**Background**

A rental firm hires battery-powered multirotor crop-spraying drones to farms and contractors. The machines travel by van, are handled by people who have had an hour's training, land hard, snag on crops and are hosed down every evening. The firm wants a drone that its depots can repair between hires.

**Goals**

- Carry and spray 16 L of liquid.
- Fly 12 minutes on one charge, starting with a full tank and ending with an empty one. Full-load hover takes no more than 5.9 kW.
- Empty the tank in 6 minutes or less with both sides spraying, and let the pilot shut off either side at a field's edge.
- Pack by hand, without tools, into a van bay 1.0 m long, 1.0 m wide and 0.75 m high.
- Weigh no more than 30 kg with the battery in and the tank empty, for two people to lift.
- Let a depot replace a damaged rotor and its support with hand tools and no soldering.

**Constraints**

- Use the firm's 51.8 V, 20 Ah packs: 180 x 110 x 270 mm, 5.9 kg, lifted out upward, with a 180 A anti-spark plug.
- Use its stock of anti-drip nozzles: M16 x 1.5 stem, 8 mm hose socket, 110° size 01 tips, up to 4 bar.
- Take landings at three times the full weight, and a 30 N snag at any nozzle.
- Protection to IP56 against spray and washing; fertiliser and pesticide reach every outer surface.
- 2,400 drones a year.
- Factory cost aim: €3,000 without battery and charger.
- The maker assembles farm machinery and light aircraft. It has machining, sheet-metal, welding and assembly shops, and buys castings, forgings, composites, plastic and rubber mouldings, extrusions, electronics and coatings from regional suppliers.

The designer's answer:

**What 16 litres asks of the craft**

I budget 24 kg ready to fly. With 16 kg of liquid that is 40 kg, or 392 N. Four cases size the structure:

- full hover, 98 N per rotor
- full throttle, 200 N per rotor
- a landing at three times the full weight, 294 N per leg on four legs
- a 30 N snag at a nozzle

**Lift, and a shape that fits the van**

1. **Four rotors of 876 mm.** Hover power rises as diameter falls. Four 700 mm rotors would need 5.9 x 876/700 = 7.4 kW, which breaks the limit. Six of 715 mm give the same disc area but add two motors, controllers and folding arms, which works against the cost aim. The price is that a four-rotor craft comes down if one drive fails, so the flight controller must be set to keep the craft inside a fence, and the hour's training must teach operators to clear people from inside it and from a strip around it. Neither is prepared yet.

2. **Direct-drive outrunners, no reducer.** Each needs 98 N in full hover. The motor is expected to give 100 N at 3,000 rpm and its rated 4 N m, and 200 N at 4,200 rpm and its peak 8 N m. Continuous torque therefore has almost no reserve with a full tank: the motor's heating at that load must be measured on the bench, and a stronger motor chosen if it runs too hot.

3. **Arms fold level.** Spread, the craft is about 2.15 m wide. Rear arms that folded downward would reach 525 mm below their pins, and the arm axes stand only 508 mm above the ground. Folded level, the rear pair goes in first and the front pair lies outside it. The package is about 0.90 m wide, 0.85 m long and 0.68 m high.

4. **Tank in the middle, pack behind it.** The tank's shoulders lie on two rails, with its middle about 10 mm from the rotors' midpoint, so balance hardly moves as it empties. A pack standing on the 608 mm crown would reach 878 mm; laid flat there it would take the handle's place.

**Carrying thrust across a joint that opens**

5. **Aluminium arm tubes, 40 x 1.5 mm.** Peak thrust on a rear arm acts 370 mm beyond its socket: 74 N m over 1,683 mm³ is 44 MPa. The tube bends about 1.5 mm. Carbon tube of the same size would save about 0.34 kg over four arms; the cost aim decides for 6061.

6. **A threaded sleeve locks each fold.** A toggle latch pulls on one side only. The sleeve's lip bears on the knuckle's flange all round and draws it against the root's ears, on the half away from the pin, with six turns of M50 x 1.5. Peak thrust puts 200 N x 0.452 m = 90 N m across a rear joint. The sleeve is hard anodised and the root's thread left bare, against galling. An O-ring resists creeping. The 6 mm pin guides the swing and shares the clamping force, and friction washers hold a folded arm with about 3 N m.

7. **Two decks take the arm's moment.** Each 40 mm stub lies between aluminium sheets 1.9 mm thick. A front arm brings 200 N x 0.599 m = 120 N m, or 2.9 kN in each deck. If two 4 mm spring pins took it all, they would press on the sheet with 188 MPa; the screws share it.

8. **Extruded rails, 40 x 40 mm.** Most walls are 2 mm, and 4.5 mm where M4 threads go. Even a front rotor's peak thrust about the frame's middle, 200 N x 0.654 m = 131 N m, gives only about 25 MPa, so screws and neighbours set the section.

**Blades that fold and still hold at 4,200 rpm**

9. **Each blade turns on a stainless sleeve, not on a screw.** A blade of about 109 g, centred some 194 mm out, pulls 0.109 x 0.194 x 440² = 4.1 kN. The sleeve is let 2.5 mm into hub plate and top bar, so it works in double shear, at 23 MPa on average. The M5 screw only clamps. A disc spring and PTFE washers give the blade its friction.

10. **Moulded PPS blades with 40% glass.** The eye is drilled after moulding, so no knit line lies in it. Flutter is estimated near 5,300 rpm and needs a spin test.

**Spray gear that can be snagged**

11. **Eight nozzles, two on a fork under each motor.** A size 01 tip passes about 0.456 L/min at 4 bar. Four would need 8.8 minutes for 16 L; eight need 4.4.

12. **Two pumps, one per side.** One 5 L/min pump could feed all eight nozzles, but would need valves to shut off half. Each pump has its own demand signal.

13. **Welded aluminium forks on rubber mounts.** A 30 N snag at a nozzle tip gives the drop rod 8.6 N m of bending, or 30 MPa, and 36 MPa with the twist. The mount gives first, which softens a sudden knock before it reaches the pod.

**Landing, washing and wiring**

14. **Legs of 7075 tube, 25.4 x 1.5 mm, splayed 17°.** At 294 N each, bending at the socket is 37 N m, or 58 MPa. A landing on two legs doubles it.

15. **The boards and the flight controller sit between the decks.** Sponge walls, glands, grommets and hatch caps close both bays. Both end plates are cut alike, so the nose has a 10 mm lamp hole without a lamp; open, it would let wash water in, and a rubber plug like those in the rails shuts it. The power board feeds four arms and makes 12 V twice, so a fault at the radar or camera doesn't take flight control down.

16. **Leads and hoses cross the folds differently.** Arm leads pass through the open joint, gripped by a bung in the root. The 8 mm delivery hoses stay outside and loop under each fold. Two AWG4 wires run from the battery socket to M6 terminals.

**Making it at 2,400 a year**

- *Rails, stubs, motor pods, lock sleeves, tube liners:* extruded, then sawn and drilled or machined. Constant sections carry the screw lands and ribs.
- *Decks:* laser-cut 6061; the pin holes are drilled in a jig for size.
- *Bulkheads, end plates, pump plate, brackets:* laser-cut and bent 5052. Clinch nuts give threads in 1.9 mm sheet.
- *Hinge roots, knuckles, blade pivots:* turned; the hinge parts are then milled.
- *Hub plates and bars, radar clamps:* laser-cut from 6061 plate, then drilled.
- *Leg sockets, nozzle bosses:* sawn bar, drilled and tapped.
- *Blade holders, cap gasket:* die-cut foam.
- *Arm tubes, legs, crossbars, skids, fork tubes:* sawn stock, drilled or notched.
- *Tank:* rotationally moulded HDPE with a 3 mm wall, which makes the hollow handle and grooves in one piece.
- *Covers, caps, tees, blades:* injection moulded.
- *Filler cap:* moulded on a plain core and threaded on a lathe, which saves an unscrewing tool.
- *Mounts, feet, parking beads:* compression-moulded EPDM.
- *Bought:* motors, speed controllers, pumps, meter, flight controller, radar, camera, fittings and fasteners.

**Assembly**

1. Join the rails with the bulkheads; add cradle and leg sockets.
2. Fit lower decks, stubs and end plates; plug the spare lamp hole.
3. Hang aerials, pumps, meter and camera; fit boards and battery socket.
4. Fit legs, crossbars, radar and skids.
5. Build each arm on the bench, push its root into the stub and drive eight screws.
6. Lay the sponge walls and close the upper decks.
7. Lower the tank in and screw its keepers under the rails.
8. Fit covers, pack, strap and balanced propellers.

**Service:** unscrew the cover over that end, lift the nearest hatch cap, pull two plugs, release the hose and remove eight root screws. The arm then comes off whole.

**Check against the brief**

| Target | Verdict |
|---|---|
| 16 L | Tank capacity to be tested by filling |
| 12 minutes | To be tested. At 24 kg empty, mean current is (114 + 54)/2 = 84 A, using 16.8 of 20 Ah |
| 5.9 kW hover | Missed by estimate, about 6.6 kW at 27 kg; holds only at the 24 kg budget, to be tested |
| Tank empty in 6 minutes | To be tested; 4.4 minutes at 4 bar |
| One side shut off | Met, one pump per side |
| Van bay | Met: about 0.85 x 0.90 x 0.68 m in a bay of 1.0 x 1.0 x 0.75 m; lock sleeves and foam blade holders are worked by hand |
| 30 kg | To be weighed: 24 kg budget; about 27 kg by estimate, with wires and hoses, before any larger rotors and motors |
| Arm replacement | Met: screws, plugs and a push-in hose |
| Pack and nozzles | Met: 1 mm play round the pack, 180 A anti-spark socket, M16 x 1.5 bosses, 8 mm hoses |
| Landing, snag | To be tested |
| IP56 | To be tested; plugs inside the bays are unsealed, and must be changed for sealed ones if water gets in. Folding opens the knuckle's 23.5 mm bore to the wash; a seal round the lead there must be worked out |
| Fertiliser, pesticide | Not shown. Bare hub plates, hub bars and root threads, ABS covers and PC lenses must be soaked in the firm's sprays, and coated or changed where attacked |
| €3,000 | Not costed; aluminium instead of carbon, four rotors and the lathe-cut cap thread serve it, but parts and shop hours must be priced before release |

**Weak spots to close before release**

The model doesn't yet have the changes that the first two points call for: it still has the 876 mm rotors and their motors, no weight taken off and no switches at the folds.

- If the scales confirm 27 kg, full hover needs about 6.6 kW, which misses the target. A 12-minute flight then takes about 19 Ah and leaves almost no reserve, and hover torque passes the motor's rating. Either more than 3 kg must come off, since 24 kg leaves nothing below 5.9 kW, or rotors of at least 980 mm (876 x 6.6/5.9) with stronger motors must be worked out, their own weight and their room when folded included.
- No switch or detent shows that a lock sleeve is home; the operator must check all four. Each fold needs a switch that closes only with the sleeve home, and the flight controller must refuse to arm until all four have closed. The switch's place, its seal against washing and its leads to the flight controller must still be worked out, and they add cost.
- There is no stop button. The operator disarms by radio, then pulls the battery plug. The flight controller must be set to stop the rotors itself when the radio link is lost on the ground, so that nobody reaches past turning blades; this setting has still to be made and tested.

design.py (build123d, millimetres) builds the pieces and their assembly, and ends with product, the parts list, where each made piece names the folder of its shop programs. Its other words: bodies: what moves as one, the first standing still; joins: how the copies of a body hold; joints: a tree, each at 0 in the pose drawn; stops: copies that meet at the end of a range; order: each copy with the way it comes from, and how far; show: about six seconds of the product at work; carries: the load of its use; yearly: how many are made in a year; spec: the ratings, loads, sizes and flows of such a product; drives: what moves each axis; tools: tool points with their payload; balances: it walks, flies, swims or balances; harnesses: wires and cables with their ends, holds and runs, cut to length. Part 1 of 4:

FILE: design.py
"""Four-rotor 16 L crop sprayer, folded for transport. The nose points to -y; left and right are as seen from the nose."""

from collections import namedtuple
from functools import cache
from math import atan2, cos, degrees, dist, hypot, pi, radians, sin, sqrt, tan

from build123d import *


X, Y, Z = Vector(1, 0, 0), Vector(0, 1, 0), Vector(0, 0, 1)
SIDES = (-1, 1)
CUT = Mode.SUBTRACT
PITCH = {3: 0.5, 4: 0.7, 5: 0.8, 16: 1.5}  # ISO metric; M16 is fine
TAP_DRILL = {3: 2.5, 4: 3.3, 5: 4.2, 16: 14.5}
CLEAR = {3: 3.4, 4: 4.5, 5: 5.5}
CLINCH_HOLE, CLINCH_BODY = {3: 4.2, 4: 5.4, 5: 6.4}, {3: (6.3, 1.5), 4: (7.9, 2), 5: (8.7, 2)}  # self-clinching nuts
DOWEL_D, DOWEL_LENGTH, LEAD_IN = 4, 6, 0.8  # ISO 8752 spring pins, and the chamfer at the mouths of fits

# Centre frame
AXIS_Z = 508
BEAM, BEAM_WALL, BEAM_R = 40, 2, 1  # extruded rails and stubs
LAND, LAND_FROM, RAIL_FLOOR = 4.5, 8.8, 3  # thick corners take the M4 threads
RIB_Z, RIB_W, RIB = 502, 6.5, 4.5  # screw rib in a rail's outer wall
FRAME_LOW, FRAME_TOP = AXIS_Z - BEAM / 2, AXIS_Z + BEAM / 2
RAIL_X, RAIL_FRONT, RAIL_REAR = 148, -215, 262
RAIL_IN, RAIL_OUT = RAIL_X - BEAM / 2, RAIL_X + BEAM / 2
SCREW_ROW = 14  # screw rows each side of a beam's middle
RAIL_TIES, TIE_HOLE, TIE_ROWS, DRIVER_HOLE = {"rear": 249, "front": -186}, 4.5, (-11, 5, 13), 10  # holes for cable ties and for the leg screws
RAIL_SCREWS = {"front": (-206, -166), "rear": (231, 255)}
STUB_END = {"front": (292, -386), "rear": (211, 356)}
STUB_HEADING = {"front": -38, "rear": 30}
STUB_LENGTH = {"front": 195, "rear": 105}
STUB_SCREWS = {"front": (-186, -140), "rear": (-96, -52)}
AERIAL_AT, AERIAL_OUT, AERIAL_LENGTH = -88, 24, 100
DECK = 1.9
DECK_POSTS = {"front": (0, -174), "rear": (0, 258)}  # against the upper decks' buckling
DECK_PLAN = {
    "front": [(95, -372, 20), (125, -365, 20), (177, -322, 5), (202, -290, 5), (RAIL_OUT, -236, 40), (RAIL_OUT, -158, 4)],
    "rear": [(RAIL_IN, 240, 5), (RAIL_IN, 219, 4), (RAIL_OUT, 219, 4), (RAIL_OUT, 275, 30), (185, 317, 5), (132, 402, 8)],
}
GROMMET_HOLE, GROMMET_LIP, GROMMET_AT, GROMMET_LEADS = 25, 2, (30, -182), {4.2: 6.5, 3.2: 0, 3: -6.5}  # each lead's diameter: its hole's place outward
HATCH_D, HATCH_AT, PUCK_GROMMET = 50, {"front": (88, -238), "rear": (40, 298)}, (64, -306, 12, 3)  # capped hand holes over the arms' plugs
GLAND_D, GLAND_THREAD, GLAND_AT = 16, 8, [(-118, 350), (-100, 377)]  # M16 x 1.5
BAY_SEAL = 6  # sponge walls between the decks, along these lines
BAY_SEALS = {
    "Nose seal": ("front", [(65, -369), (96, -368), (122, -361), (176, -317)]), "Front side seal": ("front", [(165, RAIL_FRONT), (165, -268)]), "Front cross seal": ("front", [(-126, -163), (126, -163)]),
    "Tail seal": ("rear", [(65, 399), (128, 398), (162, 343)]), "Rear side seal": ("rear", [(165, RAIL_REAR), (165, 312)]), "Rear cross seal": ("rear", [(-RAIL_IN, 244), (RAIL_IN, 244)]),
}
SHEET, BEND_R = 1.9, 2
BULKHEAD_Y, BULKHEAD_H, BULKHEAD_LEG, BULKHEAD_SCREW = -158, 38, 22, (15, 12.5)
END_PLATE_Y, END_PLATE_W, END_PLATE_LEG, END_PLATE_SCREW = {"front": -374, "rear": 404}, 130, 20, (30, 14)

# Battery, cradle and socket
BATTERY, BATTERY_Y, BATTERY_TOP, BATTERY_PLAY = (180, 110, 270), 179, 583, 1  # 14S 20 Ah pack
BAY_X, BAY_Y = BATTERY[0] / 2 + BATTERY_PLAY, BATTERY[1] / 2 + BATTERY_PLAY
POST, POST_WALL, POST_WEB, POST_RAMP = 20, 4, 3, (2.5, 30)  # the thick leg is tapped, and the ramp (width, angle) leads the pack in
BATTERY_PAD, STRAP, STRAP_BAR = (12, 96, 2), (25, 1.2), 10  # rubber under the pack and webbing over it
POST_SCREW_X = BAY_X - 9
FLOOR_Z, FLOOR_LEG = BATTERY_TOP - BATTERY[2] - BATTERY_PAD[2] - SHEET, 42
POST_LOW, POST_TOP, POST_SCREWS = FLOOR_Z + SHEET + 3, AXIS_Z + BULKHEAD_H / 2, (9, 29)
SOCKET, SOCKET_Y, SOCKET_Z, SOCKET_HOLD, SOCKET_SCREW, PLUG_HIGH = (18, 34, 44), 178, RIB_Z, 32, 25, 26  # QS10 anti-spark pair
SOCKET_PLAY = 0.5  # of the holder, across the socket and between its collars

# Folds and arms: x runs outward from the stub's end, y toward the folding side
FOLD = {("front", -1): 119.5, ("front", 1): 124, ("rear", -1): 119, ("rear", 1): 122.5}
FOLD_MOST = {"front": 124, "rear": 122.5}  # a rear arm rests against the front leg, and the front arm against the rear one
PIN_X, PIN_Y, PIN_D, PIN_LENGTH = 34, 15, 6, 30  # ISO 8734 pin
PIN_TIGHT, PIN_FREE = PIN_D - 0.03, PIN_D + 0.03
FOLD_DISC, FOLD_DISC_FITTED = (12.5, 6.2, 1.4), 1.48  # two DIN 2093 A nested: 1.7 free, 1300 N as fitted
FOLD_WASHER, FOLD_SEAT_D = 1, 12.7  # a friction washer on each ear; with them the fold holds 3 N m
BUNG, BUNG_BORE = 12, 11  # it grips the arm's lead and shuts the stub
PLUG_PLAY, PLUG_LENGTH, PLUG_SCREWS = 0.3, 36, (-30, -6)
PLUG = (BEAM - 2 * BEAM_WALL - PLUG_PLAY, BEAM - 2 * LAND - PLUG_PLAY)
COLLAR_D, COLLAR, RING_SEAT_D, RING_CORD = 53, 2, 47, 2  # O-ring
LOCK_D, LOCK_PITCH, LOCK_FROM, LOCK_TO, LOCK_TURNS = 50, 1.5, 5.3, 15.5, 6
LOCK_PLAY = 0.09  # 6H/6g: each thread is cut this far clear of its basic size; the root's is masked, the sleeve's hard anodised against galling
EAR_D, EAR_GAP, EAR_END, EAR_RELIEF, ROOT_BORE = 47.8, 16, 52, 2.5, 26
TONGUE, TONGUE_FROM, TONGUE_WAY = 15.8, 26, (-16, 7.8)
FLANGE_END, TUBE_FROM, KNUCKLE_END, KNUCKLE_D, KNUCKLE_BORE, KNUCKLE_SCREWS = 56, 60, 116, 45, 23.5, (72, 104)
KNUCKLE_NOSE = (41.3, 6)  # a cone that lifts the hanging sleeve
SLEEVE_LENGTH, SLEEVE_D, SLEEVE_RIB_D, SLEEVE_RIBS, SLEEVE_FLUTE = 59, 54, 58, 12, (8, 1.6)
SLEEVE_MOUTH, SLEEVE_THREAD, SLEEVE_RELIEF, SLEEVE_LIP, SLEEVE_PLAY = (50.2, 3), 14, (50.6, 3.15), 53.5, 0.3
SLEEVE_LEAD = (0.5, 0.6)  # chamfer of the lip: on the diameter, along the axis
SLEEVE_LOCKED, SLEEVE_BACK = FLANGE_END - SLEEVE_LIP, {"front": 76, "rear": 185}
PARK_D, PARK_LAND, PARK_RAMP, PARK_GROOVE = 46, 1, 5, (42, 6, 3)  # a rubber bead on the tube: the drawn-back sleeve's lip snaps into its groove (diameter, width, flank)
TUBE_D, TUBE_WALL, SEAT_PLAY = 40, 1.5, 0.1
LINER_D, LINER_WALL, LINER_LAND = TUBE_D - 2 * TUBE_WALL - 0.3, 1.3, (4.5, 7)
MOTOR_AT = {"front": 436, "rear": 486}
CLIP_AT = {"front": 254, "rear": 286}
HOLDER_AT = {"front": 120, "rear": 222}
HOLDER, HOLDER_W, HOLDER_TOP, HOLDER_LOW, HOLDER_MOUTH, HOLDER_SLOT = 10, 130, 120, -46, 52, (106, 82.5, 106.5)

# Pods and drives: origin on the arm's axis, under the motor
POD_IN, POD_OUT, POD_W, POD_TOP, POD_RING, POD_WALL, POD_LEDGE = -54, 35, 56, 42, 46, 2.5, 76
POD_EAR, POD_LOW, POD_SLIT, POD_CLAMP_Z, POD_CLAMPS, TUBE_TO = 14, -38, 3, -26, (-42, 25), 28
POD_ROOM_LOW, CAP_SCREW, POD_DOWEL = 23, (24, 16.5), 18
POD_CAP, ESC_CAP, ESC_CAP_TOP, CAP_WALL = 24, 34, 56, 2
LENS_D, LENS_HIGH, LENS_SEAT = 38, 14, 31
ESC_FROM, ESC_TO, ESC_W, ESC_H = -84, 2, 46, 13
PHASE_X, PHASE_Z, PHASE_PITCH = -78, 44, 14  # M4 terminals under the controller cap
MOTOR_D, MOTOR_H, MOTOR_FOOT, SHAFT_D = 104, 37, (22, 33), 12
STATOR_D, STATOR_LOW, STATOR_H, STATOR_TEETH, MAGNETS, BEARING, BEARING_Z = 96, 10, 16, 36, 42, (28, 8), (3, 21)
HUB_PLATE, HUB_BAR, HUB_W, HUB_WAIST, HUB_D, HUB_PCD, PIVOT = 7.94, 4.76, 30, 12, 46, 31, 38
PIVOT_D, PIVOT_PLAY, PIVOT_LENGTH, PIVOT_SEAT = 12, 0.03, 14.5, 2.5  # let into plate and bar, it takes the blade's pull of 4 kN in double shear
BLADE_ROOT, BLADE_EYE, WASHER_D, WASHER = 6.5, 36, 28, 1
DISC = (25, 12.2, 0.7)  # DIN 2093 C: 1.6 free, 580 N as fitted; it sets the blade's friction to 0.6 N m or more
DISC_FITTED = PIVOT_LENGTH - 2 * PIVOT_SEAT - BLADE_ROOT - 2 * WASHER
HUB_Z = POD_TOP + MOTOR_H
BLADE_Z = HUB_Z + HUB_PLATE + WASHER + BLADE_ROOT / 2
BAR_SEAT = BLADE_Z + BLADE_ROOT / 2 + WASHER + DISC_FITTED
BLADE_TOE = 2  # stowed tips lean toward each other
# From the pivot: leading edge, trailing edge, thickness, pitch angle, rise
BLADE_ROWS = [(45, 21, -23, 5.6, 11, 0), (80, 26, -33, 5.2, 17, 0), (120, 28, -37, 5, 16, 0), (170, 27, -34, 4.8, 13, 0), (230, 24, -30, 4.2, 10, -0.5), (290, 21, -26, 3.4, 9, -1), (345, 18, -21, 2.8, 8, -2), (380, 14, -18, 2.2, 7, -2.5), (400, 7, -13, 2, 7, -3)]

# Spray forks
ROD_X, ROD_D, ROD_WALL, ROD_TOP, ROD_LOW, ROD_BOLT_Z, FORK_Z = -6, 19.05, 1.2, -43, -236, -58, -222
MOUNT_D, MOUNT_LOW, MOUNT_CHEEK, MOUNT_BOLT_Z = 28, -72, 24, -30
BRANCH_D, BRANCH_WALL, BRANCH_TRIM, BRANCH_END_Z, BRANCH = 15.875, 1.2, 6, -253, {"long": -210, "short": 88}
BRANCH_VENT, BRANCH_VENT_AT = 3, 18  # under each end, for the weld's gas and the anodising bath
BOSS_D, BOSS_LOW, BOSS_LENGTH, NOZZLE_THREAD = 22.225, -272, 32, 16
HOSE_D, SUCTION_D, FITTING_WALL, FITTING_ARM, FORK_TEE_Z = 8, 12, 3, 22, -192
HOSE_SAG = dict(zip(FOLD, (62, 54, 76, 76)))  # under each fold
CLIP_W, CLIP_WALL = 8, 2
PUSH_FIT, SOFT_FIT = 0.06, 0.8  # interference of the battery plug, and of rubber and sponge

# Landing gear
LEG_Y, LEG_SPLAY, LEG_D, LEG_WALL = {"front": -140, "rear": 200}, 17, 25.4, 1.5
LEG_SOCKET_D, LEG_SOCKET_LENGTH, LEG_FROM, LEG_BOLT, LEG_SCREW = 31.75, 60, 24, 44, 8
SKID_Z, SKID_D, SKID_WALL, SKID_FRONT, SKID_REAR = 18, 22.225, 1.2, -293, 349
LEG_REACH = (FRAME_LOW - SKID_Z) / cos(radians(LEG_SPLAY))
SKID_X = RAIL_X + LEG_REACH * sin(radians(LEG_SPLAY))
BAR_AT, BAR_D, BAR_WALL = 282, 17.462, 1
BAR_X, BAR_Z = RAIL_X + BAR_AT * sin(radians(LEG_SPLAY)), FRAME_LOW - BAR_AT * cos(radians(LEG_SPLAY))
TEE_WALL, TEE_GAP, TEE_RUN, TEE_BRANCH, TEE_BOLT = 3, 0.5, 26, 52, 42
FOOT_LENGTH, FOOT_END = 40, 6
LEG_CLIP_AT, LEAD_CLIP_AT, LEAD_CLIP_EYE = 72, 92, 17

# Under the nose
PUMP_PLATE_Y, PUMP_PLATE_W, PUMP_PLATE_H, PUMP_PLATE_LEG, PUMP_PLATE_SCREWS = -232, 284, 145, 22, (-105, -40, 40, 105)
PLATE_WINDOW_TOP, PLATE_WINDOW_W, PUMP_WINDOW_H, LEAD_WINDOW_X, LEAD_WINDOW_H = 56, 50, 40, 34, 85  # the leads hang free through the two inner windows
PUMP_X, PUMP_Y, PUMP_LOW, PUMP_D, PUMP_LID, PUMP_FEET = 102, -263, 342, 52, 6, (32, (352, 416))
PORT_Y, PORT_Z, PORT_REACH, OUTLET_X, PUSH_IN = -285, 432, 40, 180, 12
METER_LOW, METER_TOP, METER_FEET = 345, 392, (24, 368)
CAMERA, CAMERA_Y, CAMERA_Z, CAMERA_SCREW = (102, 34, 28), -336, 424, 43
RADAR, RADAR_X, RADAR_Z, RADAR_CLAMP_X, RADAR_CLAMP, RADAR_SCREW = (68, 24, 66), -10, 208, 48, 7.94, 22
CLAMP_REACH, CLAMP_HIGH, CLAMP_BOLT, CLAMP_SCREW = 24, 28, 16, 8
RADAR_PLATE_Y = LEG_Y["front"] - CLAMP_REACH

# Electronics
BOARD, STANDOFF = 1.6, 12
POWER_BOARD, POWER_BOARD_Y, POWER_HOLES = (124, 72), 350, (56, 30)
HUB_BOARD, HUB_BOARD_Y, HUB_HOLES = (130, 54), -237, (60, 22)
PACK_VOLTS, ARM_AMPS, ARM_PEAK_AMPS, PHASE_AMPS = 51.8, 28, 80, 46
TERMINAL, TERMINAL_PINS, TERMINALS = (14, 14, 14), (5, 2.54, 1.5), {"VBAT": (-42, 2), "GND": (-42, 23)}
LINK_NETS = ["VPUMP", "GND", "+12V", "GND", "M3", "M4", "VSENSE", "LAMP", "AUX12V"]
# Sockets: kind, edge, place along it, nets from pin 1
POWER_SOCKETS = {
    **{f"J{k}": ("XT90", "front", x, ["GND", "VBAT"]) for k, x in enumerate((-12, 12, -36, 36), 2)},
    "J6": ("JST XH", "right", 8, LINK_NETS),
    "J7": ("JST GH", "left", -14, ["M3", "GND"]),
    "J8": ("JST GH", "right", -14, ["M4", "GND"]),
    "J9": ("JST GH", "left", 14, ["LAMP", "GND", None]),
}
HUB_SOCKETS = {
    "J1": ("JST XH", "right", 5, LINK_NETS),
    "J2": ("JST GH", "left", -12, ["M1", "GND"]),
    "J3": ("JST GH", "right", -12, ["M2", "GND"]),
    "J4": ("JST GH", "front", 16, ["+12V", "GND", "M1", "M2", "M3", "M4", "VSENSE", "LAMP", "PUMP1", "PUMP2"]),
    "J5": ("JST GH", "front", -12, ["GND", "SBUS", "RADAR_TX", "RADAR_RX", "LEVEL", "FLOW", "LIGHT", "DATA_TX", "DATA_RX"]),
    "J6": ("JST GH", "front", -44, ["+5V", "GND", "SBUS", "VIDEO", "DATA_TX", "DATA_RX"]),
    "J7": ("JST XH", "rear", -44, ["VPUMP", "GND", "PUMP1"]),
    "J8": ("JST XH", "rear", 44, ["VPUMP", "GND", "PUMP2"]),
    "J9": ("JST GH", "rear", -30, ["RADAR12V", "GND", "RADAR_TX", "RADAR_RX"]),
    "J10": ("JST GH", "rear", 17, ["METER5V", "GND", "FLOW"]),
    "J11": ("JST GH", "rear", -17, ["LEVEL", "GND"]),
    "J12": ("JST GH", "rear", 30, ["CAMERA12V", "GND", "VIDEO", "LIGHT", None]),
}
CONTROLLER, CONTROLLER_AT, RECEIVER, RECEIVER_AT, PAD = (72, 48, 22), (0, -324), (41, 51, 12), (-70, -322), 3
PUCK_D, PUCK_H, PUCK_Y, LAMP_D = 62, 16, -240, 10

# Covers: half plans (x, y, corner radius), and roof rows (y, crown height, creases (x, z) outward)
COVER_LOW, COVER_WALL, COVER_DRAFT, COVER_EDGE, COVER_SCREW = 486, 2.4, 2.5, 4, (52, 512)
COVER_PLAN = {
    "front": [(98, -381, 30), (130, -374, 30), (186, -331, 30), (240, -285, 16), (173, -216, 36), (173, -154, 8), (128, -157, 30), (95, -180, 20), (68, -196, 20)],
    "rear": [(98, 248, 10), (116, 236, 12), (173, 236, 8), (173, 264, 30), (202, 305, 14), (138, 411, 14)],
}
COVER_ROOF = {
    "front": [(-390, 562, (94, 559), (260, 530)), (-330, 584, (112, 575), (260, 528)), (-270, 599, (127, 586), (260, 534)), (-210, 607, (138, 590), (260, 522)), (-150, 610, (146, 589), (260, 506))],
    "rear": [(230, 592, (86, 587), (128, 564), (230, 543)), (325, 579, (104, 572), (146, 556), (230, 538)), (420, 555, (124, 547), (166, 539), (230, 528))],
}
COVER_RECESS = {"front": (67, 551, 1.5), "rear": (100, 529, 1.5)}  # half width, top, depth
TAIL_ARCH = (18, 400)  # rise and radius of the rear panel's top
COVER_PAD = 2
COVER_SIDE_X, COVER_SIDE_SCREW = 172.5, {"front": (-196, RIB_Z), "rear": (250, RIB_Z)}
CANOPY_OPEN_Y = -186  # the skirt ends here, and the canopy rides over the rails

# Tank
TANK_WALL, TANK_R, TANK_LOW, TANK_MID = 3, 10, 240, -38
TANK_SHOULDER = [(FRAME_TOP, 168, -151, 113), (577, 167, -151, 112), (600, 122, -150, 98)]  # z, half width, front, rear
TANK_BELLY = [(TANK_LOW, 112, -96, 30), (340, 120, -124, 58), (560, 126, -146, 104)]
TANK_CROWN, TANK_CROWN_Z = [(64, -192, 0), (88, -174, 0), (88, 70, 0), (70, 92, 0)], (545, 608)
TANK_WAIST, TANK_PLAY = (70, 470, 512), 2.5  # half width, from, to: it stands between the bulkheads
TANK_BLENDS = (2.5, 4, 4, 3, 2.5)  # belly, crown, neck, handle, waist
KEEPER, KEEPER_W, KEEPER_SCREW, TANK_GROOVE = 3.04, 44, 13, (110, 20, 6)  # a plate under each rail reaches into a groove (floor, height, rim radius)
HANDLE_X, HANDLE_TOP, HANDLE_BAR, HANDLE_DEEP = -14, 681, 26, 34
FILLER_TOP, FILLER_TILT, FILLER_D, FILLER_H, FILLER_WALL, FILLER_RIBS = (151, TANK_MID, 629), 40, 103, 26, 3, 16
NECK_D, NECK_PITCH, NECK_R, NECK_BORE, GASKET, GASKET_SQUEEZE = 92, 8, 6, 64, 4, 1.3
STRAINER_SEAT, STRAINER_LIP = 70, 1.3  # sunk, so that the gasket bears on the neck itself
THREAD_LOW, THREAD_TURN, THREAD_HIGH, THREAD_CREST, CAP_BORE, CAP_GROOVE, CAP_RELIEF = -21, 380, 2.2, 1.6, 97.2, 3.5, -13
TANK_PORTS, TANK_PORT_D, TANK_SEAL_BORE = {"level": -84, "outlet": 0, "drain": 84}, 22, 16

ARMS = list(FOLD)
ENDS = ("front", "rear")
Bore = namedtuple("Bore", "at along d depth tap blind", defaults=(False, False))


# Features that many pieces share

def block(x0, x1, y0, y1, z0, z1, mode=Mode.ADD, r=0, along=Axis.Z):
    """A box between two corners, its edges along one axis rounded."""
    box = Solid.make_box(abs(x1 - x0), abs(y1 - y0), abs(z1 - z0), Plane((min(x0, x1), min(y0, y1), min(z0, z1))))
    add(box.fillet(r, box.edges().filter_by(along)) if r else box, mode=mode)


def rod(start, along, d, length, mode=Mode.ADD):
    add(Solid.make_cylinder(d / 2, length, Plane(start, z_dir=along)), mode=mode)


def drill(holes):
    """Holes; a blind thread has its tap drill's lead and point under it."""
    tools = []
    for h in holes:
        tool = Solid.make_cylinder(h.d / 2, h.depth, Plane(h.at, z_dir=h.along))
        if h.blind:
            r, deep = TAP_DRILL[h.d] / 2, h.depth + 2 * PITCH[h.d]
            point = Solid.make_cone(r, 0, r / tan(radians(59)), Plane(Vector(h.at) + Vector(h.along) * deep, z_dir=h.along))
            tool = tool.fuse(Solid.make_cylinder(r, deep, Plane(h.at, z_dir=h.along)), point)
        tools.append(tool)
    add(tools, mode=CUT)


def outline(corners, inset=0, z=0):
    """A face through corners (x, y, radius), anticlockwise, drawn in by inset."""
    points, runs = [Vector(c[0], c[1], z) for c in corners], []
    for k, corner in enumerate(corners):
        a, b = (points[k] - points[k - 1]).normalized(), (points[(k + 1) % len(points)] - points[k]).normalized()
        turn = atan2(a.cross(b).Z, a.dot(b))
        at = points[k] + Z.cross(a + b).normalized() * (inset / cos(turn / 2))
        r = max(corner[2] - inset * (1 if turn > 0 else -1), 0.4) if len(corner) > 2 and corner[2] else 0
        back = r * tan(abs(turn) / 2)
        runs.append((at - a * back, at + (b - a).normalized() * (r / cos(turn / 2) - r), at + b * back) if r else (at,))
    edges = []
    for run, following in zip(runs, runs[1:] + runs[:1]):
        edges += [Edge.make_three_point_arc(*run)] if len(run) > 1 else []
        edges.append(Edge.make_line(run[-1], following[0]))
    return Face(Wire(edges))


def both_sides(half):
    return [*half, *[(-c[0], *c[1:]) for c in reversed(half)]]


def oblong(x0, x1, y0, y1, r=0):
    return [(x0, y0, r), (x1, y0, r), (x1, y1, r), (x0, y1, r)]


def drafted(corners, z0, z1, draft, inset=0):
    """A prism that narrows from z0 toward z1."""
    faces = outline(corners, inset, z0), outline(corners, inset + abs(z1 - z0) * tan(radians(draft)), z1)
    return Solid.make_loft([f.outer_wire() for f in faces], ruled=True)


def turned(profile, axis=Axis.Z, mode=Mode.ADD, at=Location()):
    """A body of revolution from (diameter, place along the axis)."""
    points = [(d / 2, 0, s) if axis == Axis.Z else (s, 0, d / 2) for d, s in profile]
    add(at * Solid.revolve(Face(Wire.make_polygon(points)), 360, axis), mode=mode)


def tube(d, wall, start, end, along=Z):
    rod(along * start, along, d, end - start)
    rod(along * start, along, d - 2 * wall, end - start, CUT)


def channel(width, leg, length, sides=SIDES):
    """Bent sheet: the web lies on z = 0, and legs stand up at its ends in x."""
    w, t, r = width / 2, SHEET, BEND_R
    bent, plain = [(w, 0, r + t), (w, leg), (w - t, leg), (w - t, t, r)], [(w, 0), (w, t)]
    corners = [*(bent if 1 in sides else plain), *[(-c[0], *c[1:]) for c in reversed(bent if -1 in sides else plain)]]
    extrude(Plane.XZ * outline(corners), length / 2, both=True)


def facing(at, way):
    """A place whose z axis points that way."""
    return Plane(at, z_dir=way).location


def point(place, *at):
    return (place * Pos(*at)).position


def heading(place, way):
    return point(place, *way) - place.position


# Covers

@cache
def cover_body(end, inset=0):
    """The drafted skirt under a creased roof; with inset, the room inside."""
    sections, spans = [], None
    for y, crown, *creases in COVER_ROOF[end]:
        half = [(creases[0][0] * s, crown - (crown - creases[0][1]) * s * s) for s in (0.25, 0.6, 0.84, 0.94)]
        for (x0, z0), (x1, z1) in zip(creases, creases[1:]):
            half += [(x0 + run, z0 + (z1 - z0) * run / (x1 - x0)) for run in (6, 14, x1 - x0 - 14, x1 - x0 - 6)]
        arch = [Vector(x, y, z - 1.05 * inset) for x, z in sorted(both_sides(half))]
        chain = [arch[-1], (arch[-1].X, y, COVER_LOW - 10), (arch[0].X, y, COVER_LOW - 10), arch[0]]
        spans = spans or [p.X - arch[0].X for p in arch]
        sections.append(Wire([Edge.make_spline(arch, parameters=spans), *[Edge.make_line(a, b) for a, b in zip(chain, chain[1:])]]))
    with BuildPart() as body:
        add(drafted(both_sides(COVER_PLAN[end]), COVER_LOW - bool(inset), COVER_LOW + 126, COVER_DRAFT, inset))
        add(Solid.make_loft(sections), mode=Mode.INTERSECT)
        roof = [e for f in body.faces() if f.normal_at().Z > 0.5 for e in f.edges()]
        fillet([e for e in roof if sum(e.is_same(other) for other in roof) == 1], COVER_EDGE - inset)
    return body.part


def cover_face(end, z, depth=0):
    """The plane of the cover's nose or tail at height z, sunk by depth; its y runs up the wall."""
    out = -1 if end == "front" else 1
    y = max(out * c[1] for c in COVER_PLAN[end]) - (z - COVER_LOW) * tan(radians(COVER_DRAFT)) - depth
    return Plane((0, out * y, z), x_dir=(-out, 0, 0), z_dir=(0, out * cos(radians(COVER_DRAFT)), sin(radians(COVER_DRAFT))))


def cover_panel(end, half, low, high):
    rise, r = TAIL_ARCH
    corners = oblong(-half, half, low, high, 9)
    return corners[:3] + [(0, high + rise, r)] * (end == "rear") + corners[3:]


def cover_recess(end, wall=0):
    """The sunk panel round the two end screws; inside, it runs up to the roof."""
    half, top, depth = COVER_RECESS[end]
    panel = cover_panel(end, half, -30, top - COVER_LOW + 50 * bool(wall))
    return cover_face(end, COVER_LOW) * drafted(panel, 1, -depth - wall, 35, -1.2 * wall)


def cover_openings(end):
    """Notches over the two stubs, and the step over rails and deck."""
    notch = Plane.YZ * drafted(both_sides([(BEAM / 2 + 1.2, -30), (BEAM / 2 + 0.4, BEAM / 2)]), -28, 28, 0)
    through = {"front": -120, "rear": -34}[end]
    y0, y1, half = {"front": (CANOPY_OPEN_Y - 22, -140, RAIL_OUT - 8), "rear": (225, 256, RAIL_OUT + 0.5)}[end]
    step = both_sides([(half + 0.8, COVER_LOW - 5), (half, FRAME_TOP + DECK)])
    cuts = [stub_place(end, side) * Pos(through, 0, 0) * notch for side in SIDES] + [Plane.XZ * drafted(step, -y1, -y0, 0)]
    if end == "front":
        side = [(CANOPY_OPEN_Y - 2, COVER_LOW - 5), (y1, COVER_LOW - 5), (y1, FRAME_TOP + DECK), (CANOPY_OPEN_Y, FRAME_TOP + DECK)]
        cuts.append(Plane.YZ * drafted(side, -200, 200, 0))
    return cuts


def cover_screws(end):
    """Seats of the two end screws and the two side screws."""
    x, z = COVER_SCREW
    face = cover_face(end, z - 3, COVER_RECESS[end][2]).origin.Y
    y, side_z = COVER_SIDE_SCREW[end]
    return [facing((s * x, face, z), Y * face) for s in SIDES] + [facing((s * COVER_SIDE_X, y, side_z), X * s) for s in SIDES]


def cover_holes(end):
    holes = [Bore(point(p, 0, 0, 1), heading(p, -Z), CLEAR[3], 6) for p in cover_screws(end)]
    lamp = cover_face(end, COVER_SCREW[1], COVER_RECESS[end][2] - 1).origin
    return holes + [Bore(lamp, -Y, LAMP_D, 6)] * (end == "rear")


def cover_room(end):
    with BuildPart() as room:
        add(cover_body(end, COVER_WALL))
        add(cover_recess(end, COVER_WALL), mode=CUT)
    return room.part


def cover_moulding(end):
    with BuildPart() as cover:
        add(cover_body(end))
        add([cover_recess(end), cover_room(end)], mode=CUT)
        for opening in cover_openings(end):
            add(opening, mode=CUT)
    return cover.part


def make_canopy():
    with BuildPart() as canopy:
        add(cover_moulding("front"))
        drill(cover_holes("front"))
    return canopy.part


def make_rear_cover():
    with BuildPart() as cover:
        add(cover_moulding("rear"))
        drill(cover_holes("rear"))
    return cover.part


# Tank

FILLER = Pos(*FILLER_TOP) * Rot(0, FILLER_TILT, 0)
NECK_TOP = GASKET_SQUEEZE - FILLER_WALL - GASKET


def thread_ridge(d, crest, z, turn):
    """The filler's right-hand thread, with 60 degree flanks: its crest on diameter d, from height z up."""
    deep = THREAD_HIGH + 0.5
    flank = [(d / 2 - deep, crest / 2 + deep * tan(radians(30))), (d / 2, crest / 2)]
    section = Face(Wire.make_polygon([(r, 0, s * half) for s in SIDES for r, half in flank[::s]]))
    return Pos(0, 0, z) * Solid.sweep(section, Edge.make_helix(NECK_PITCH, NECK_PITCH * turn / 360, d / 2), is_frenet=True)


def pillow(faces, inset):
    """A faceted body through level faces, with every edge rounded."""
    with BuildPart() as core:
        Box(2000, 2000, 2000)
        for facet in Solid.make_loft([f.outer_wire() for f in faces], ruled=True).faces():
            split(bisect_by=Plane(facet.center(), z_dir=facet.normal_at()).offset(-TANK_R), keep=Keep.BOTTOM)
    return core.solid().offset_3d([], TANK_R - inset, kind=Kind.ARC)


@cache
def tank_body(inset=0):
    """Shoulders that rest on the rails, the grooved belly and waist between them, crown, handle and filler neck."""
    def levels(rows, corner):
        return [outline(both_sides([(w, front), (w, rear - corner), (w - corner, rear)]), z=z) for z, w, front, rear in rows]

    foot, grip = TANK_CROWN_Z[1] - 34, HANDLE_TOP - HANDLE_BAR
    middle = Plane.XZ.offset(-TANK_MID) * Pos(HANDLE_X, 0)
    with BuildPart() as handle:
        arch = [(116, foot), (84, HANDLE_TOP, 24), (-84, HANDLE_TOP, 24), (-126, foot), (-92, foot), (-64, grip, 8), (64, grip, 8), (82, foot)]
        extrude(middle * outline(arch, inset), HANDLE_DEEP / 2 - inset, both=True)
        flanks = handle.faces().filter_by(Axis.Y).edges()
        fillet([e for e in flanks if e.center().Z > foot + 5], TANK_R - inset)
    with BuildPart() as neck:
        turned([(0, NECK_TOP - inset), (NECK_D - 2 * inset, NECK_TOP - inset), (NECK_D - 2 * inset, -92), (0, -92)], at=FILLER)
        fillet(neck.edges().filter_by(GeomType.CIRCLE).sort_by(Axis.Z)[-1], NECK_R - inset)
        split(bisect_by=Plane.XY.offset(TANK_CROWN_Z[0] + 8))
    belly, crown = pillow(levels(TANK_BELLY, 20), inset), pillow([outline(both_sides(TANK_CROWN), z=z) for z in TANK_CROWN_Z], inset)
    half, *heights = TANK_WAIST
    waist = pillow([outline(oblong(-half, half, BULKHEAD_Y + TANK_PLAY, BATTERY_Y - BAY_WALL - TANK_PLAY), z=z) for z in heights], inset)
    with BuildPart() as body:
        add(pillow(levels(TANK_SHOULDER, 36), inset))
        for shape, blend in zip((belly, crown, neck.part, handle.part, waist), TANK_BLENDS):
            add(shape)
            fillet(body.edges(Select.NEW), blend + inset)
        floor, high, rim = TANK_GROOVE
        for s in SIDES:
            groove = oblong(*sorted((s * floor, s * RAIL_OUT)), FRAME_LOW - KEEPER, FRAME_LOW - KEEPER + high, 3)
            extrude(Plane.XZ * outline(groove, -inset), 200, both=True, mode=CUT)
            fillet(body.edges(Select.NEW), rim - inset)
        if not inset:
            add(FILLER * thread_ridge(NECK_D + 2 * THREAD_HIGH, THREAD_CREST, THREAD_LOW, THREAD_TURN))
    return body.part


def tank_holes():
    return [Bore((x, TANK_MID, TANK_LOW), Z, TANK_PORT_D, 2 * TANK_WALL) for x in TANK_PORTS.values()]


def make_tank():
    with BuildPart() as tank:
        add(tank_body())
        add(tank_body(TANK_WALL), mode=CUT)
        rod(point(FILLER, 0, 0, NECK_TOP + 1), heading(FILLER, -Z), NECK_BORE, TANK_WALL + 2, CUT)
        rod(point(FILLER, 0, 0, NECK_TOP + 1), heading(FILLER, -Z), STRAINER_SEAT, STRAINER_LIP + 1, CUT)
        drill(tank_holes())
    return tank.part


# Blades

def blade_sections(hand):
    """Upper and lower lines of each section, from the leading edge back; the first is the flat root."""
    steps = [(1 - cos(pi * k / 8)) / 2 for k in range(9)]
    sections = [[[Vector(BLADE_EYE / 2 + 3, hand * BLADE_EYE * (0.5 - s), face * BLADE_ROOT / 2) for s in steps] for face in (1, -1)]]
    for x, lead, trail, thick, angle, rise in BLADE_ROWS:
        lines = []
        for face in (1, -1):
            line = []
            for s in steps:
                y, land = lead + (trail - lead) * s, 1.6 - 0.7 * s
                half = (land + (thick - 1.4) * 4.11 * s ** 0.7 * (1 - s) ** 1.6) / 2
                camber = 0.1 * (lead - trail) * s * (1 - s)
                line.append(Vector(x, hand * y, rise + y * tan(radians(angle)) + camber + face * half))
            lines.append(line)
        sections.append(lines)
    return sections


def blade_moulding(hand):
    """The sections are thickest near the leading edge and stiff in torsion: flutter begins above 5000 rpm."""
    wires = []
    for upper, lower in blade_sections(hand):
        spans = [abs(p.Y - upper[0].Y) / abs(upper[-1].Y - upper[0].Y) for p in upper]
        skins = [Edge.make_spline(line, parameters=spans) for line in (upper, lower[::-1])]
        wires.append(Wire([skins[0], Edge.make_line(upper[-1], lower[-1]), skins[1], Edge.make_line(lower[0], upper[0])]))
    r = BLADE_EYE / 2
    with BuildPart() as part:
        add(Solid.make_loft(wires))
        extrude(outline([(-r, -r, r - 3), (r + 3, -r), (r + 3, r), (-r, r, r - 3)]), BLADE_ROOT / 2, both=True)
    return part.part


def blade_holes():
    """The eye is drilled, so that no knit line lies in it."""
    return [Bore((0, 0, BLADE_ROOT / 2), -Z, PIVOT_D + 0.1, BLADE_ROOT)]


def blade(hand):
    with BuildPart() as part:
        add(blade_moulding(hand))
        drill(blade_holes())
    return part.part


def make_blade_ccw():
    return blade(1)


def make_blade_cw():
    return blade(-1)


# Centre frame

def stub_place(end, side):
    x, y = STUB_END[end]
    return Pos(side * x, y, AXIS_Z) * Rot(0, 0, 90 - side * (90 - STUB_HEADING[end]))


def beam_section(side=0):
    """A stub's section, or that of the rail on one side."""
    wall, land, rib, mid = BEAM / 2 - BEAM_WALL, BEAM / 2 - LAND, BEAM / 2 - RIB, RIB_Z - AXIS_Z
    low = [(LAND_FROM, RAIL_FLOOR - BEAM / 2 if side else -wall), (LAND_FROM, -land), (wall, -land)]
    high = [(wall, land), (LAND_FROM, land), (LAND_FROM, wall)]
    bump = [(wall, mid - RIB_W / 2), (rib, mid - RIB_W / 2), (rib, mid + RIB_W / 2), (wall, mid + RIB_W / 2)]
    with BuildSketch() as section:
        RectangleRounded(BEAM, BEAM, BEAM_R)
        add(outline([(s * x, y, BEAM_R / 2) for s in SIDES for x, y in (low + bump * (s == side) + high)[::s]]), mode=CUT)
    return section.sketch


BAY_WALL = BAY_Y + POST_WALL + SHEET
BULKHEADS = [Plane((0, y, AXIS_Z), x_dir=X, z_dir=Y * way).location for y, way in ((BULKHEAD_Y, -1), (BATTERY_Y - BAY_WALL, 1), (BATTERY_Y + BAY_WALL, -1))]


def rail_holes(side):
    r, (reach, row) = BEAM / 2, BULKHEAD_SCREW
    holes = [Bore((s * SCREW_ROW, y, up * r), Z * -up, 4, LAND, True) for end in ENDS for y in RAIL_SCREWS[end] for s in SIDES for up in SIDES]
    holes += [Bore((t * r, point(b, 0, 0, reach).Y, s * row), X * -t, CLEAR[4], BEAM_WALL) for b in BULKHEADS for s in SIDES for t in SIDES]
    holes += [Bore((0, y + s * LEG_SCREW, up * r), Z * -up, d, RAIL_FLOOR) for y in LEG_Y.values() for s in SIDES for up, d in ((-1, CLEAR[5]), (1, DRIVER_HOLE))]
    holes += [Bore((side * r, y, z - AXIS_Z), X * -side, 3, RIB, True) for y, z in COVER_SIDE_SCREW.values()]
    holes += [Bore((-side * r, y, z), X * side, TIE_HOLE, BEAM_WALL) for y in RAIL_TIES.values() for z in TIE_ROWS]
    holes += [Bore((s * SCREW_ROW, sum(RAIL_SCREWS[end]) / 2, up * r), Z * -up, DOWEL_D, LAND) for end in ENDS for s in SIDES for up in SIDES]
    holes += [Bore((side * SCREW_ROW, TANK_MID + s * KEEPER_SCREW, -r), Z, 4, LAND, True) for s in SIDES]
    return holes + [Bore((-r, SOCKET_Y + s * SOCKET_SCREW, SOCKET_Z - AXIS_Z), X, 4, RIB, True) for s in SIDES if side < 0]


def rail(side):
    with BuildPart() as part:
        extrude(Plane.XZ.offset(-RAIL_REAR) * beam_section(side), RAIL_REAR - RAIL_FRONT)
        drill(rail_holes(side))
    return part.part


def make_left_rail():
    return rail(-1)


def make_right_rail():
    return rail(1)


def stub_holes(end):
    def rows(places, d, tap):
        return [Bore((x, s * SCREW_ROW, up * BEAM / 2), Z * -up, d, LAND, tap) for x in places for s in SIDES for up in SIDES]

    aerial = rows([AERIAL_AT], CLEAR[4], False) + [Bore((AERIAL_AT, 0, -BEAM / 2), Z, 10, BEAM_WALL)]
    dowels = rows([sum(STUB_SCREWS[end]) / 2], DOWEL_D, False)
    return rows(STUB_SCREWS[end], 4, True) + rows(PLUG_SCREWS, CLEAR[4], False) + dowels + aerial * (end == "front")


def stub(end):
    with BuildPart() as part:
        extrude(Plane.YZ * beam_section(), -STUB_LENGTH[end])
        drill(stub_holes(end))
    return part.part


def make_front_stub():
    return stub("front")


def make_rear_stub():
    return stub("rear")


def deck_screws(end):
    """Where a deck is screwed to the rails, the stubs, the post and the end plate."""
    x, reach = END_PLATE_SCREW
    rails = [(side * RAIL_X + s * SCREW_ROW, y) for side in SIDES for y in RAIL_SCREWS[end] for s in SIDES]
    stubs = [tuple(point(stub_place(end, side), at, s * SCREW_ROW, 0))[:2] for side in SIDES for at in STUB_SCREWS[end] for s in SIDES]
    return rails + stubs + [DECK_POSTS[end]] + [(s * x, END_PLATE_Y[end] + reach * (1 if end == "front" else -1)) for s in SIDES]


def deck_dowels(end):
    """Two pins between the screws of each rail and stub locate it and carry the arm's moment."""
    rails = [(side * RAIL_X + s * SCREW_ROW, sum(RAIL_SCREWS[end]) / 2) for side in SIDES for s in SIDES]
    return rails + [tuple(point(stub_place(end, side), sum(STUB_SCREWS[end]) / 2, s * SCREW_ROW, 0))[:2] for side in SIDES for s in SIDES]


def board_posts(end):
    y, (dx, dy) = {"front": (HUB_BOARD_Y, HUB_HOLES), "rear": (POWER_BOARD_Y, POWER_HOLES)}[end]
    return [(s * dx, y + t * dy) for s in SIDES for t in SIDES]


HANGER_SCREWS = [(x, PUMP_PLATE_Y + SHEET - BULKHEAD_SCREW[0]) for x in PUMP_PLATE_SCREWS] + [(s * CAMERA_SCREW, CAMERA_Y) for s in SIDES]


def deck_holes(end, up):
    holes = [(CLEAR[4], deck_screws(end)), (DOWEL_D, deck_dowels(end))]
    if up > 0:
        holes += [(HATCH_D, both_sides([HATCH_AT[end]])), (PUCK_GROMMET[2], [PUCK_GROMMET[:2]] * (end == "front"))]
    elif end == "front":
        holes += [(CLEAR[3], board_posts(end)), (CLEAR[4], HANGER_SCREWS), (GROMMET_HOLE, both_sides([GROMMET_AT]))]
    else:
        holes += [(CLEAR[3], board_posts(end)), (GLAND_D + 0.3, GLAND_AT)]
    return [Bore((*at, DECK), -Z, d, DECK) for d, places in holes for at in places]


def deck(end, up):
    with BuildPart() as part:
        extrude(outline(both_sides(DECK_PLAN[end])), DECK)
        drill(deck_holes(end, up))
    return part.part


def make_lower_front_deck():
    return deck("front", -1)


def make_upper_front_deck():
    return deck("front", 1)


def make_lower_rear_deck():
    return deck("rear", -1)


def make_upper_rear_deck():
    return deck("rear", 1)


def clinch_holes(nuts):
    return [h._replace(d=CLINCH_HOLE[h.d]) for h in nuts]


def bulkhead_nuts():
    reach, row = BULKHEAD_SCREW
    return [Bore((side * RAIL_IN, s * row, reach), X * -side, 4, SHEET) for side in SIDES for s in SIDES]


def make_front_bulkhead():
    with BuildPart() as part:
        channel(2 * RAIL_IN, BULKHEAD_LEG, BULKHEAD_H)
        drill(clinch_holes(bulkhead_nuts()))
    return part.part


def make_cross_member():
    with BuildPart() as part:
        add(make_front_bulkhead())
        with GridLocations(2 * POST_SCREW_X, POST_SCREWS[1] - POST_SCREWS[0], 2, 2):
            Cylinder(CLEAR[3] / 2, 2 * SHEET, mode=CUT)
        with BuildSketch():
            with GridLocations(0, STRAP_BAR + 2 * STRAP[1], 1, 2):
                SlotCenterToCenter(STRAP[0], 2 * STRAP[1])
        extrude(amount=SHEET, mode=CUT)
    return part.part


def end_plate_nuts():
    x, reach = END_PLATE_SCREW
    legs = [Bore((up * BEAM / 2, s * x, reach), X * -up, 4, SHEET) for up in SIDES for s in SIDES]
    return legs + [Bore((COVER_SCREW[1] - AXIS_Z, s * COVER_SCREW[0], 0), Z, 3, SHEET) for s in SIDES]


def make_end_plate():
    with BuildPart() as part:
        channel(BEAM, END_PLATE_LEG, END_PLATE_W)
        drill([*clinch_holes(end_plate_nuts()), Bore((COVER_SCREW[1] - AXIS_Z, 0, 0), Z, LAMP_D, SHEET)])
    return part.part


def post_section():
    leg = POST_WALL - POST
    return outline([(POST_WEB, POST_WALL, 1), (leg, POST_WALL, 0.5), (leg, 0, 0.5), (0, 0, 0.5), (0, leg, 0.5), (POST_WEB, leg, 0.5)])


def post_holes():
    return [Bore((POST_SCREW_X - BAY_X, POST_WALL, s * ((POST_TOP - POST_LOW) / 2 - z)), -Y, 3, POST_WALL, True) for s in SIDES for z in POST_SCREWS]


def make_cradle_post():
    with BuildPart() as part:
        extrude(post_section(), (POST_TOP - POST_LOW) / 2, both=True)
        wide, angle = POST_RAMP
        for s in SIDES:
            end = s * (POST_TOP - POST_LOW) / 2
            add(drafted(oblong(-2 * POST, 0, -2 * POST, 0, 0.5), end, end - s * wide / tan(radians(angle)), angle, -wide), mode=CUT)
        drill(post_holes())
    return part.part


def make_cradle_floor():
    with BuildPart() as part:
        channel(2 * BAY_WALL, FLOOR_LEG, 2 * (BAY_X + POST_WEB))
        with BuildSketch():
            with GridLocations(0, 28, 1, 6):
                SlotOverall(84, 16)
        extrude(amount=SHEET, mode=CUT)
        with BuildSketch(Plane.YZ):
            with Locations((0, 24)):
                SlotOverall(140, 18)
        extrude(amount=BAY_WALL, both=True, mode=CUT)
        drill([Bore((-BAY_WALL, s * POST_SCREW_X, POST_LOW - FLOOR_Z + z), X, CLEAR[3], 2 * BAY_WALL) for s in SIDES for z in POST_SCREWS])
    return part.part


def make_tank_keeper():
    """Drawn about the rail's middle, with its tongue toward -x."""
    with BuildPart() as part:
        extrude(outline(oblong(TANK_GROOVE[0] + 3 - RAIL_X, BEAM / 2, -KEEPER_W / 2, KEEPER_W / 2, 5)), KEEPER)
        drill([Bore((SCREW_ROW, s * KEEPER_SCREW, 0), Z, CLEAR[4], KEEPER) for s in SIDES])
    return part.part


def socket_holder_section():
    w, h, t, foot = (SOCKET[1] + SOCKET_PLAY) / 2, SOCKET[0], 2, SOCKET_SCREW + 6
    half = [(w, h, 0.5), (w, 0, 0.5), (foot, 0, 0.5), (foot, t, 0.5), (w + t, t, 1), (w + t, h + t, 2)]
    return outline(both_sides(half))


def socket_holder_holes():
    return [Bore((s * SOCKET_SCREW, 2, 0), -Y, CLEAR[4], 2) for s in SIDES]


def make_socket_holder():
    with BuildPart() as part:
        extrude(socket_holder_section(), (SOCKET_HOLD - SOCKET_PLAY) / 2, both=True)
        drill(socket_holder_holes())
    return part.part


# Folds

PLUG_BLANK_D = 45.5
ROOT_PROFILE = [(PLUG_BLANK_D - 2, -PLUG_LENGTH), (PLUG_BLANK_D, 1 - PLUG_LENGTH), (PLUG_BLANK_D, 0), (COLLAR_D, 0), (COLLAR_D, COLLAR), (RING_SEAT_D, COLLAR), (RING_SEAT_D, LOCK_FROM),
                (LOCK_D, LOCK_FROM), (LOCK_D, LOCK_TO - 1), (EAR_D, LOCK_TO), (EAR_D, EAR_END - 0.5), (EAR_D - 1, EAR_END)]
PIN_SPOT_D = 7.938


def root_taps():
    return [Bore((x, s * SCREW_ROW, up * PLUG[1] / 2), Z * -up, 4, 6.5, True, True) for x in PLUG_SCREWS for s in SIDES for up in SIDES]


def make_hinge_root():
    """A plug for the stub, the lock thread, and two ears whose ends stop the open arm; their half on the pin's side is cut back, so that the stop can't wedge."""
    with BuildPart() as part:
        turned([(ROOT_BORE, LEAD_IN - PLUG_LENGTH), (ROOT_BORE + 2 * LEAD_IN, -PLUG_LENGTH), *ROOT_PROFILE, (ROOT_BORE, EAR_END)], Axis.X)
        with BuildSketch(Plane.YZ):
            Circle(COLLAR_D)
            Rectangle(*PLUG, mode=CUT)
        extrude(amount=-PLUG_LENGTH, mode=CUT)
        block(LOCK_TO, EAR_END, -EAR_D, EAR_D, -EAR_GAP / 2, EAR_GAP / 2, CUT)
        block(EAR_END - EAR_RELIEF, EAR_END, 0, EAR_D, -EAR_D, EAR_D, CUT)
        for s, end in zip(SIDES, (EAR_END, EAR_END - EAR_RELIEF)):
            mouth = both_sides([(EAR_GAP / 2, end - LEAD_IN), (EAR_GAP / 2 + LEAD_IN, end)])
            extrude(Plane.ZX * outline(mouth), EAR_D, dir=Y * s, mode=CUT)
        rod((PIN_X, PIN_Y, PIN_LENGTH / 2), Z, PIN_SPOT_D, EAR_D, CUT)
        drill([*root_taps(), Bore((PIN_X, PIN_Y, EAR_D / 2), -Z, PIN_TIGHT, EAR_D)])
    return part.part


KNUCKLE_PROFILE = [(EAR_D - 1, TONGUE_FROM), (EAR_D, TONGUE_FROM + 0.5), (EAR_D, FLANGE_END), (KNUCKLE_D, FLANGE_END), (KNUCKLE_D, KNUCKLE_END - KNUCKLE_NOSE[1]), (KNUCKLE_NOSE[0], KNUCKLE_END)]
KNUCKLE_SEAT = [(TUBE_D + SEAT_PLAY + 0.6, KNUCKLE_END), (TUBE_D + SEAT_PLAY, KNUCKLE_END - 0.5), (TUBE_D + SEAT_PLAY, TUBE_FROM)]
SINK_D, SUNK = 7.3, 0.3
FOLD_SEATS = {-1: EAR_GAP / 2 - FOLD_WASHER, 1: EAR_GAP / 2 - FOLD_WASHER - FOLD_DISC_FITTED}  # floors of the washers' seats, below and above the axis

def make_hinge_knuckle():
    """The tube's socket, with two tongues that lie between the root's ears; the wires pass between them."""
    with BuildPart() as part:
        turned([(0, TONGUE_FROM), *KNUCKLE_PROFILE, *KNUCKLE_SEAT, (0, TUBE_FROM)], Axis.X)
        for s in SIDES:
            block(TONGUE_FROM, EAR_END, -EAR_D, EAR_D, s * TONGUE / 2, s * EAR_D, CUT)
            for x in KNUCKLE_SCREWS:
                turned([(0, 0), (SINK_D, 0), (CLEAR[3], (CLEAR[3] - SINK_D) / 2), (CLEAR[3], -4), (0, -4)], mode=CUT, at=facing((x, s * KNUCKLE_D / 2, 0), Y * s))
        block(TONGUE_FROM, EAR_END, *TONGUE_WAY, -EAR_D, EAR_D, CUT)
        for s, floor in FOLD_SEATS.items():
            rod((PIN_X, PIN_Y, s * floor), Z * s, FOLD_SEAT_D, TONGUE, CUT)
        drill([Bore((EAR_END, sum(TONGUE_WAY) / 2, 0), X, KNUCKLE_BORE, TUBE_FROM - EAR_END), Bore((PIN_X, PIN_Y, TONGUE / 2), -Z, PIN_FREE, TONGUE)])
    return part.part


SLEEVE_PROFILE = [(SLEEVE_D - 1, 0), (SLEEVE_D, 0.5), (SLEEVE_D, 5), (SLEEVE_RIB_D, 9), (SLEEVE_RIB_D, SLEEVE_LENGTH - 12), (SLEEVE_D, SLEEVE_LENGTH - 5), (SLEEVE_D - 4, SLEEVE_LENGTH)]


def sleeve_section(d=SLEEVE_RIB_D):
    wide, deep = SLEEVE_FLUTE
    with BuildSketch() as section:
        Circle(d / 2)
        with PolarLocations(SLEEVE_RIB_D / 2 - deep + 3, SLEEVE_RIBS):
            RectangleRounded(6, wide, 1, mode=CUT)
    return section.sketch


def make_lock_sleeve():
    (mouth_d, mouth), (relief_d, relief) = SLEEVE_MOUTH, SLEEVE_RELIEF
    bore, lip = EAR_D + SLEEVE_PLAY, KNUCKLE_D + SLEEVE_PLAY
    inside = [(lip, SLEEVE_LENGTH), (lip, SLEEVE_LIP + SLEEVE_LEAD[1]), (lip + SLEEVE_LEAD[0], SLEEVE_LIP), (bore, SLEEVE_LIP), (bore, SLEEVE_THREAD + relief), (relief_d, SLEEVE_THREAD + relief), (relief_d, SLEEVE_THREAD),
              (LOCK_D, SLEEVE_THREAD), (LOCK_D, mouth), (mouth_d, mouth), (mouth_d, 0.6), (mouth_d + 1.2, 0)]
    with BuildPart() as part:
        extrude(Plane.YZ * sleeve_section(SLEEVE_RIB_D + 1), SLEEVE_LENGTH)
        turned(SLEEVE_PROFILE + inside, Axis.X, Mode.INTERSECT)
    return part.part


PARK_CREST = PARK_GROOVE[1] / 2 + PARK_GROOVE[2]
PARK_END = PARK_CREST + PARK_LAND + PARK_RAMP


def make_parking_bead():
    half = [(PARK_GROOVE[0], PARK_GROOVE[1] / 2), (PARK_D, PARK_CREST), (PARK_D, PARK_CREST + PARK_LAND), (PARK_GROOVE[0], PARK_END), (TUBE_D + SEAT_PLAY, PARK_END)]
    with BuildPart() as part:
        turned([*[(d, -z) for d, z in reversed(half)], *half])
    return part.part


def arm_tube_holes(end):
    """Drilled in one jig, so that the pod's pins set the rotor's axis parallel to the fold's."""
    rows = [*[(x, CLEAR[3]) for x in KNUCKLE_SCREWS], (MOTOR_AT[end] + POD_DOWEL, DOWEL_D)]
    return [Bore((x, s * TUBE_D / 2, 0), Y * -s, d, TUBE_WALL + 0.5) for x, d in rows for s in SIDES]


def arm_tube(end):
    with BuildPart() as part:
        tube(TUBE_D, TUBE_WALL, TUBE_FROM, MOTOR_AT[end] + TUBE_TO, X)
        drill(arm_tube_holes(end))
    return part.part


def make_front_arm_tube():
    return arm_tube("front")


def make_rear_arm_tube():
    return arm_tube("rear")


def liner_section():
    r, (thick, wide) = LINER_D / 2, LINER_LAND
    with BuildSketch() as section:
        Circle(r)
        Circle(r - LINER_WALL, mode=CUT)
        with PolarLocations(r - (thick + 0.5) / 2, 2):
            RectangleRounded(thick - 0.5, wide, 0.6)
    return section.sketch


def liner_taps():
    return [Bore((x, s * LINER_D / 2, 0), Y * -s, 3, LINER_LAND[0], True) for x in KNUCKLE_SCREWS for s in SIDES]


def make_tube_liner():
    """Bonded into the arm tube, it takes the knuckle's screws and keeps the tube from crushing."""
    with BuildPart() as part:
        extrude(Plane.YZ.offset(TUBE_FROM) * liner_section(), KNUCKLE_END - TUBE_FROM)
        drill(liner_taps())
    return part.part
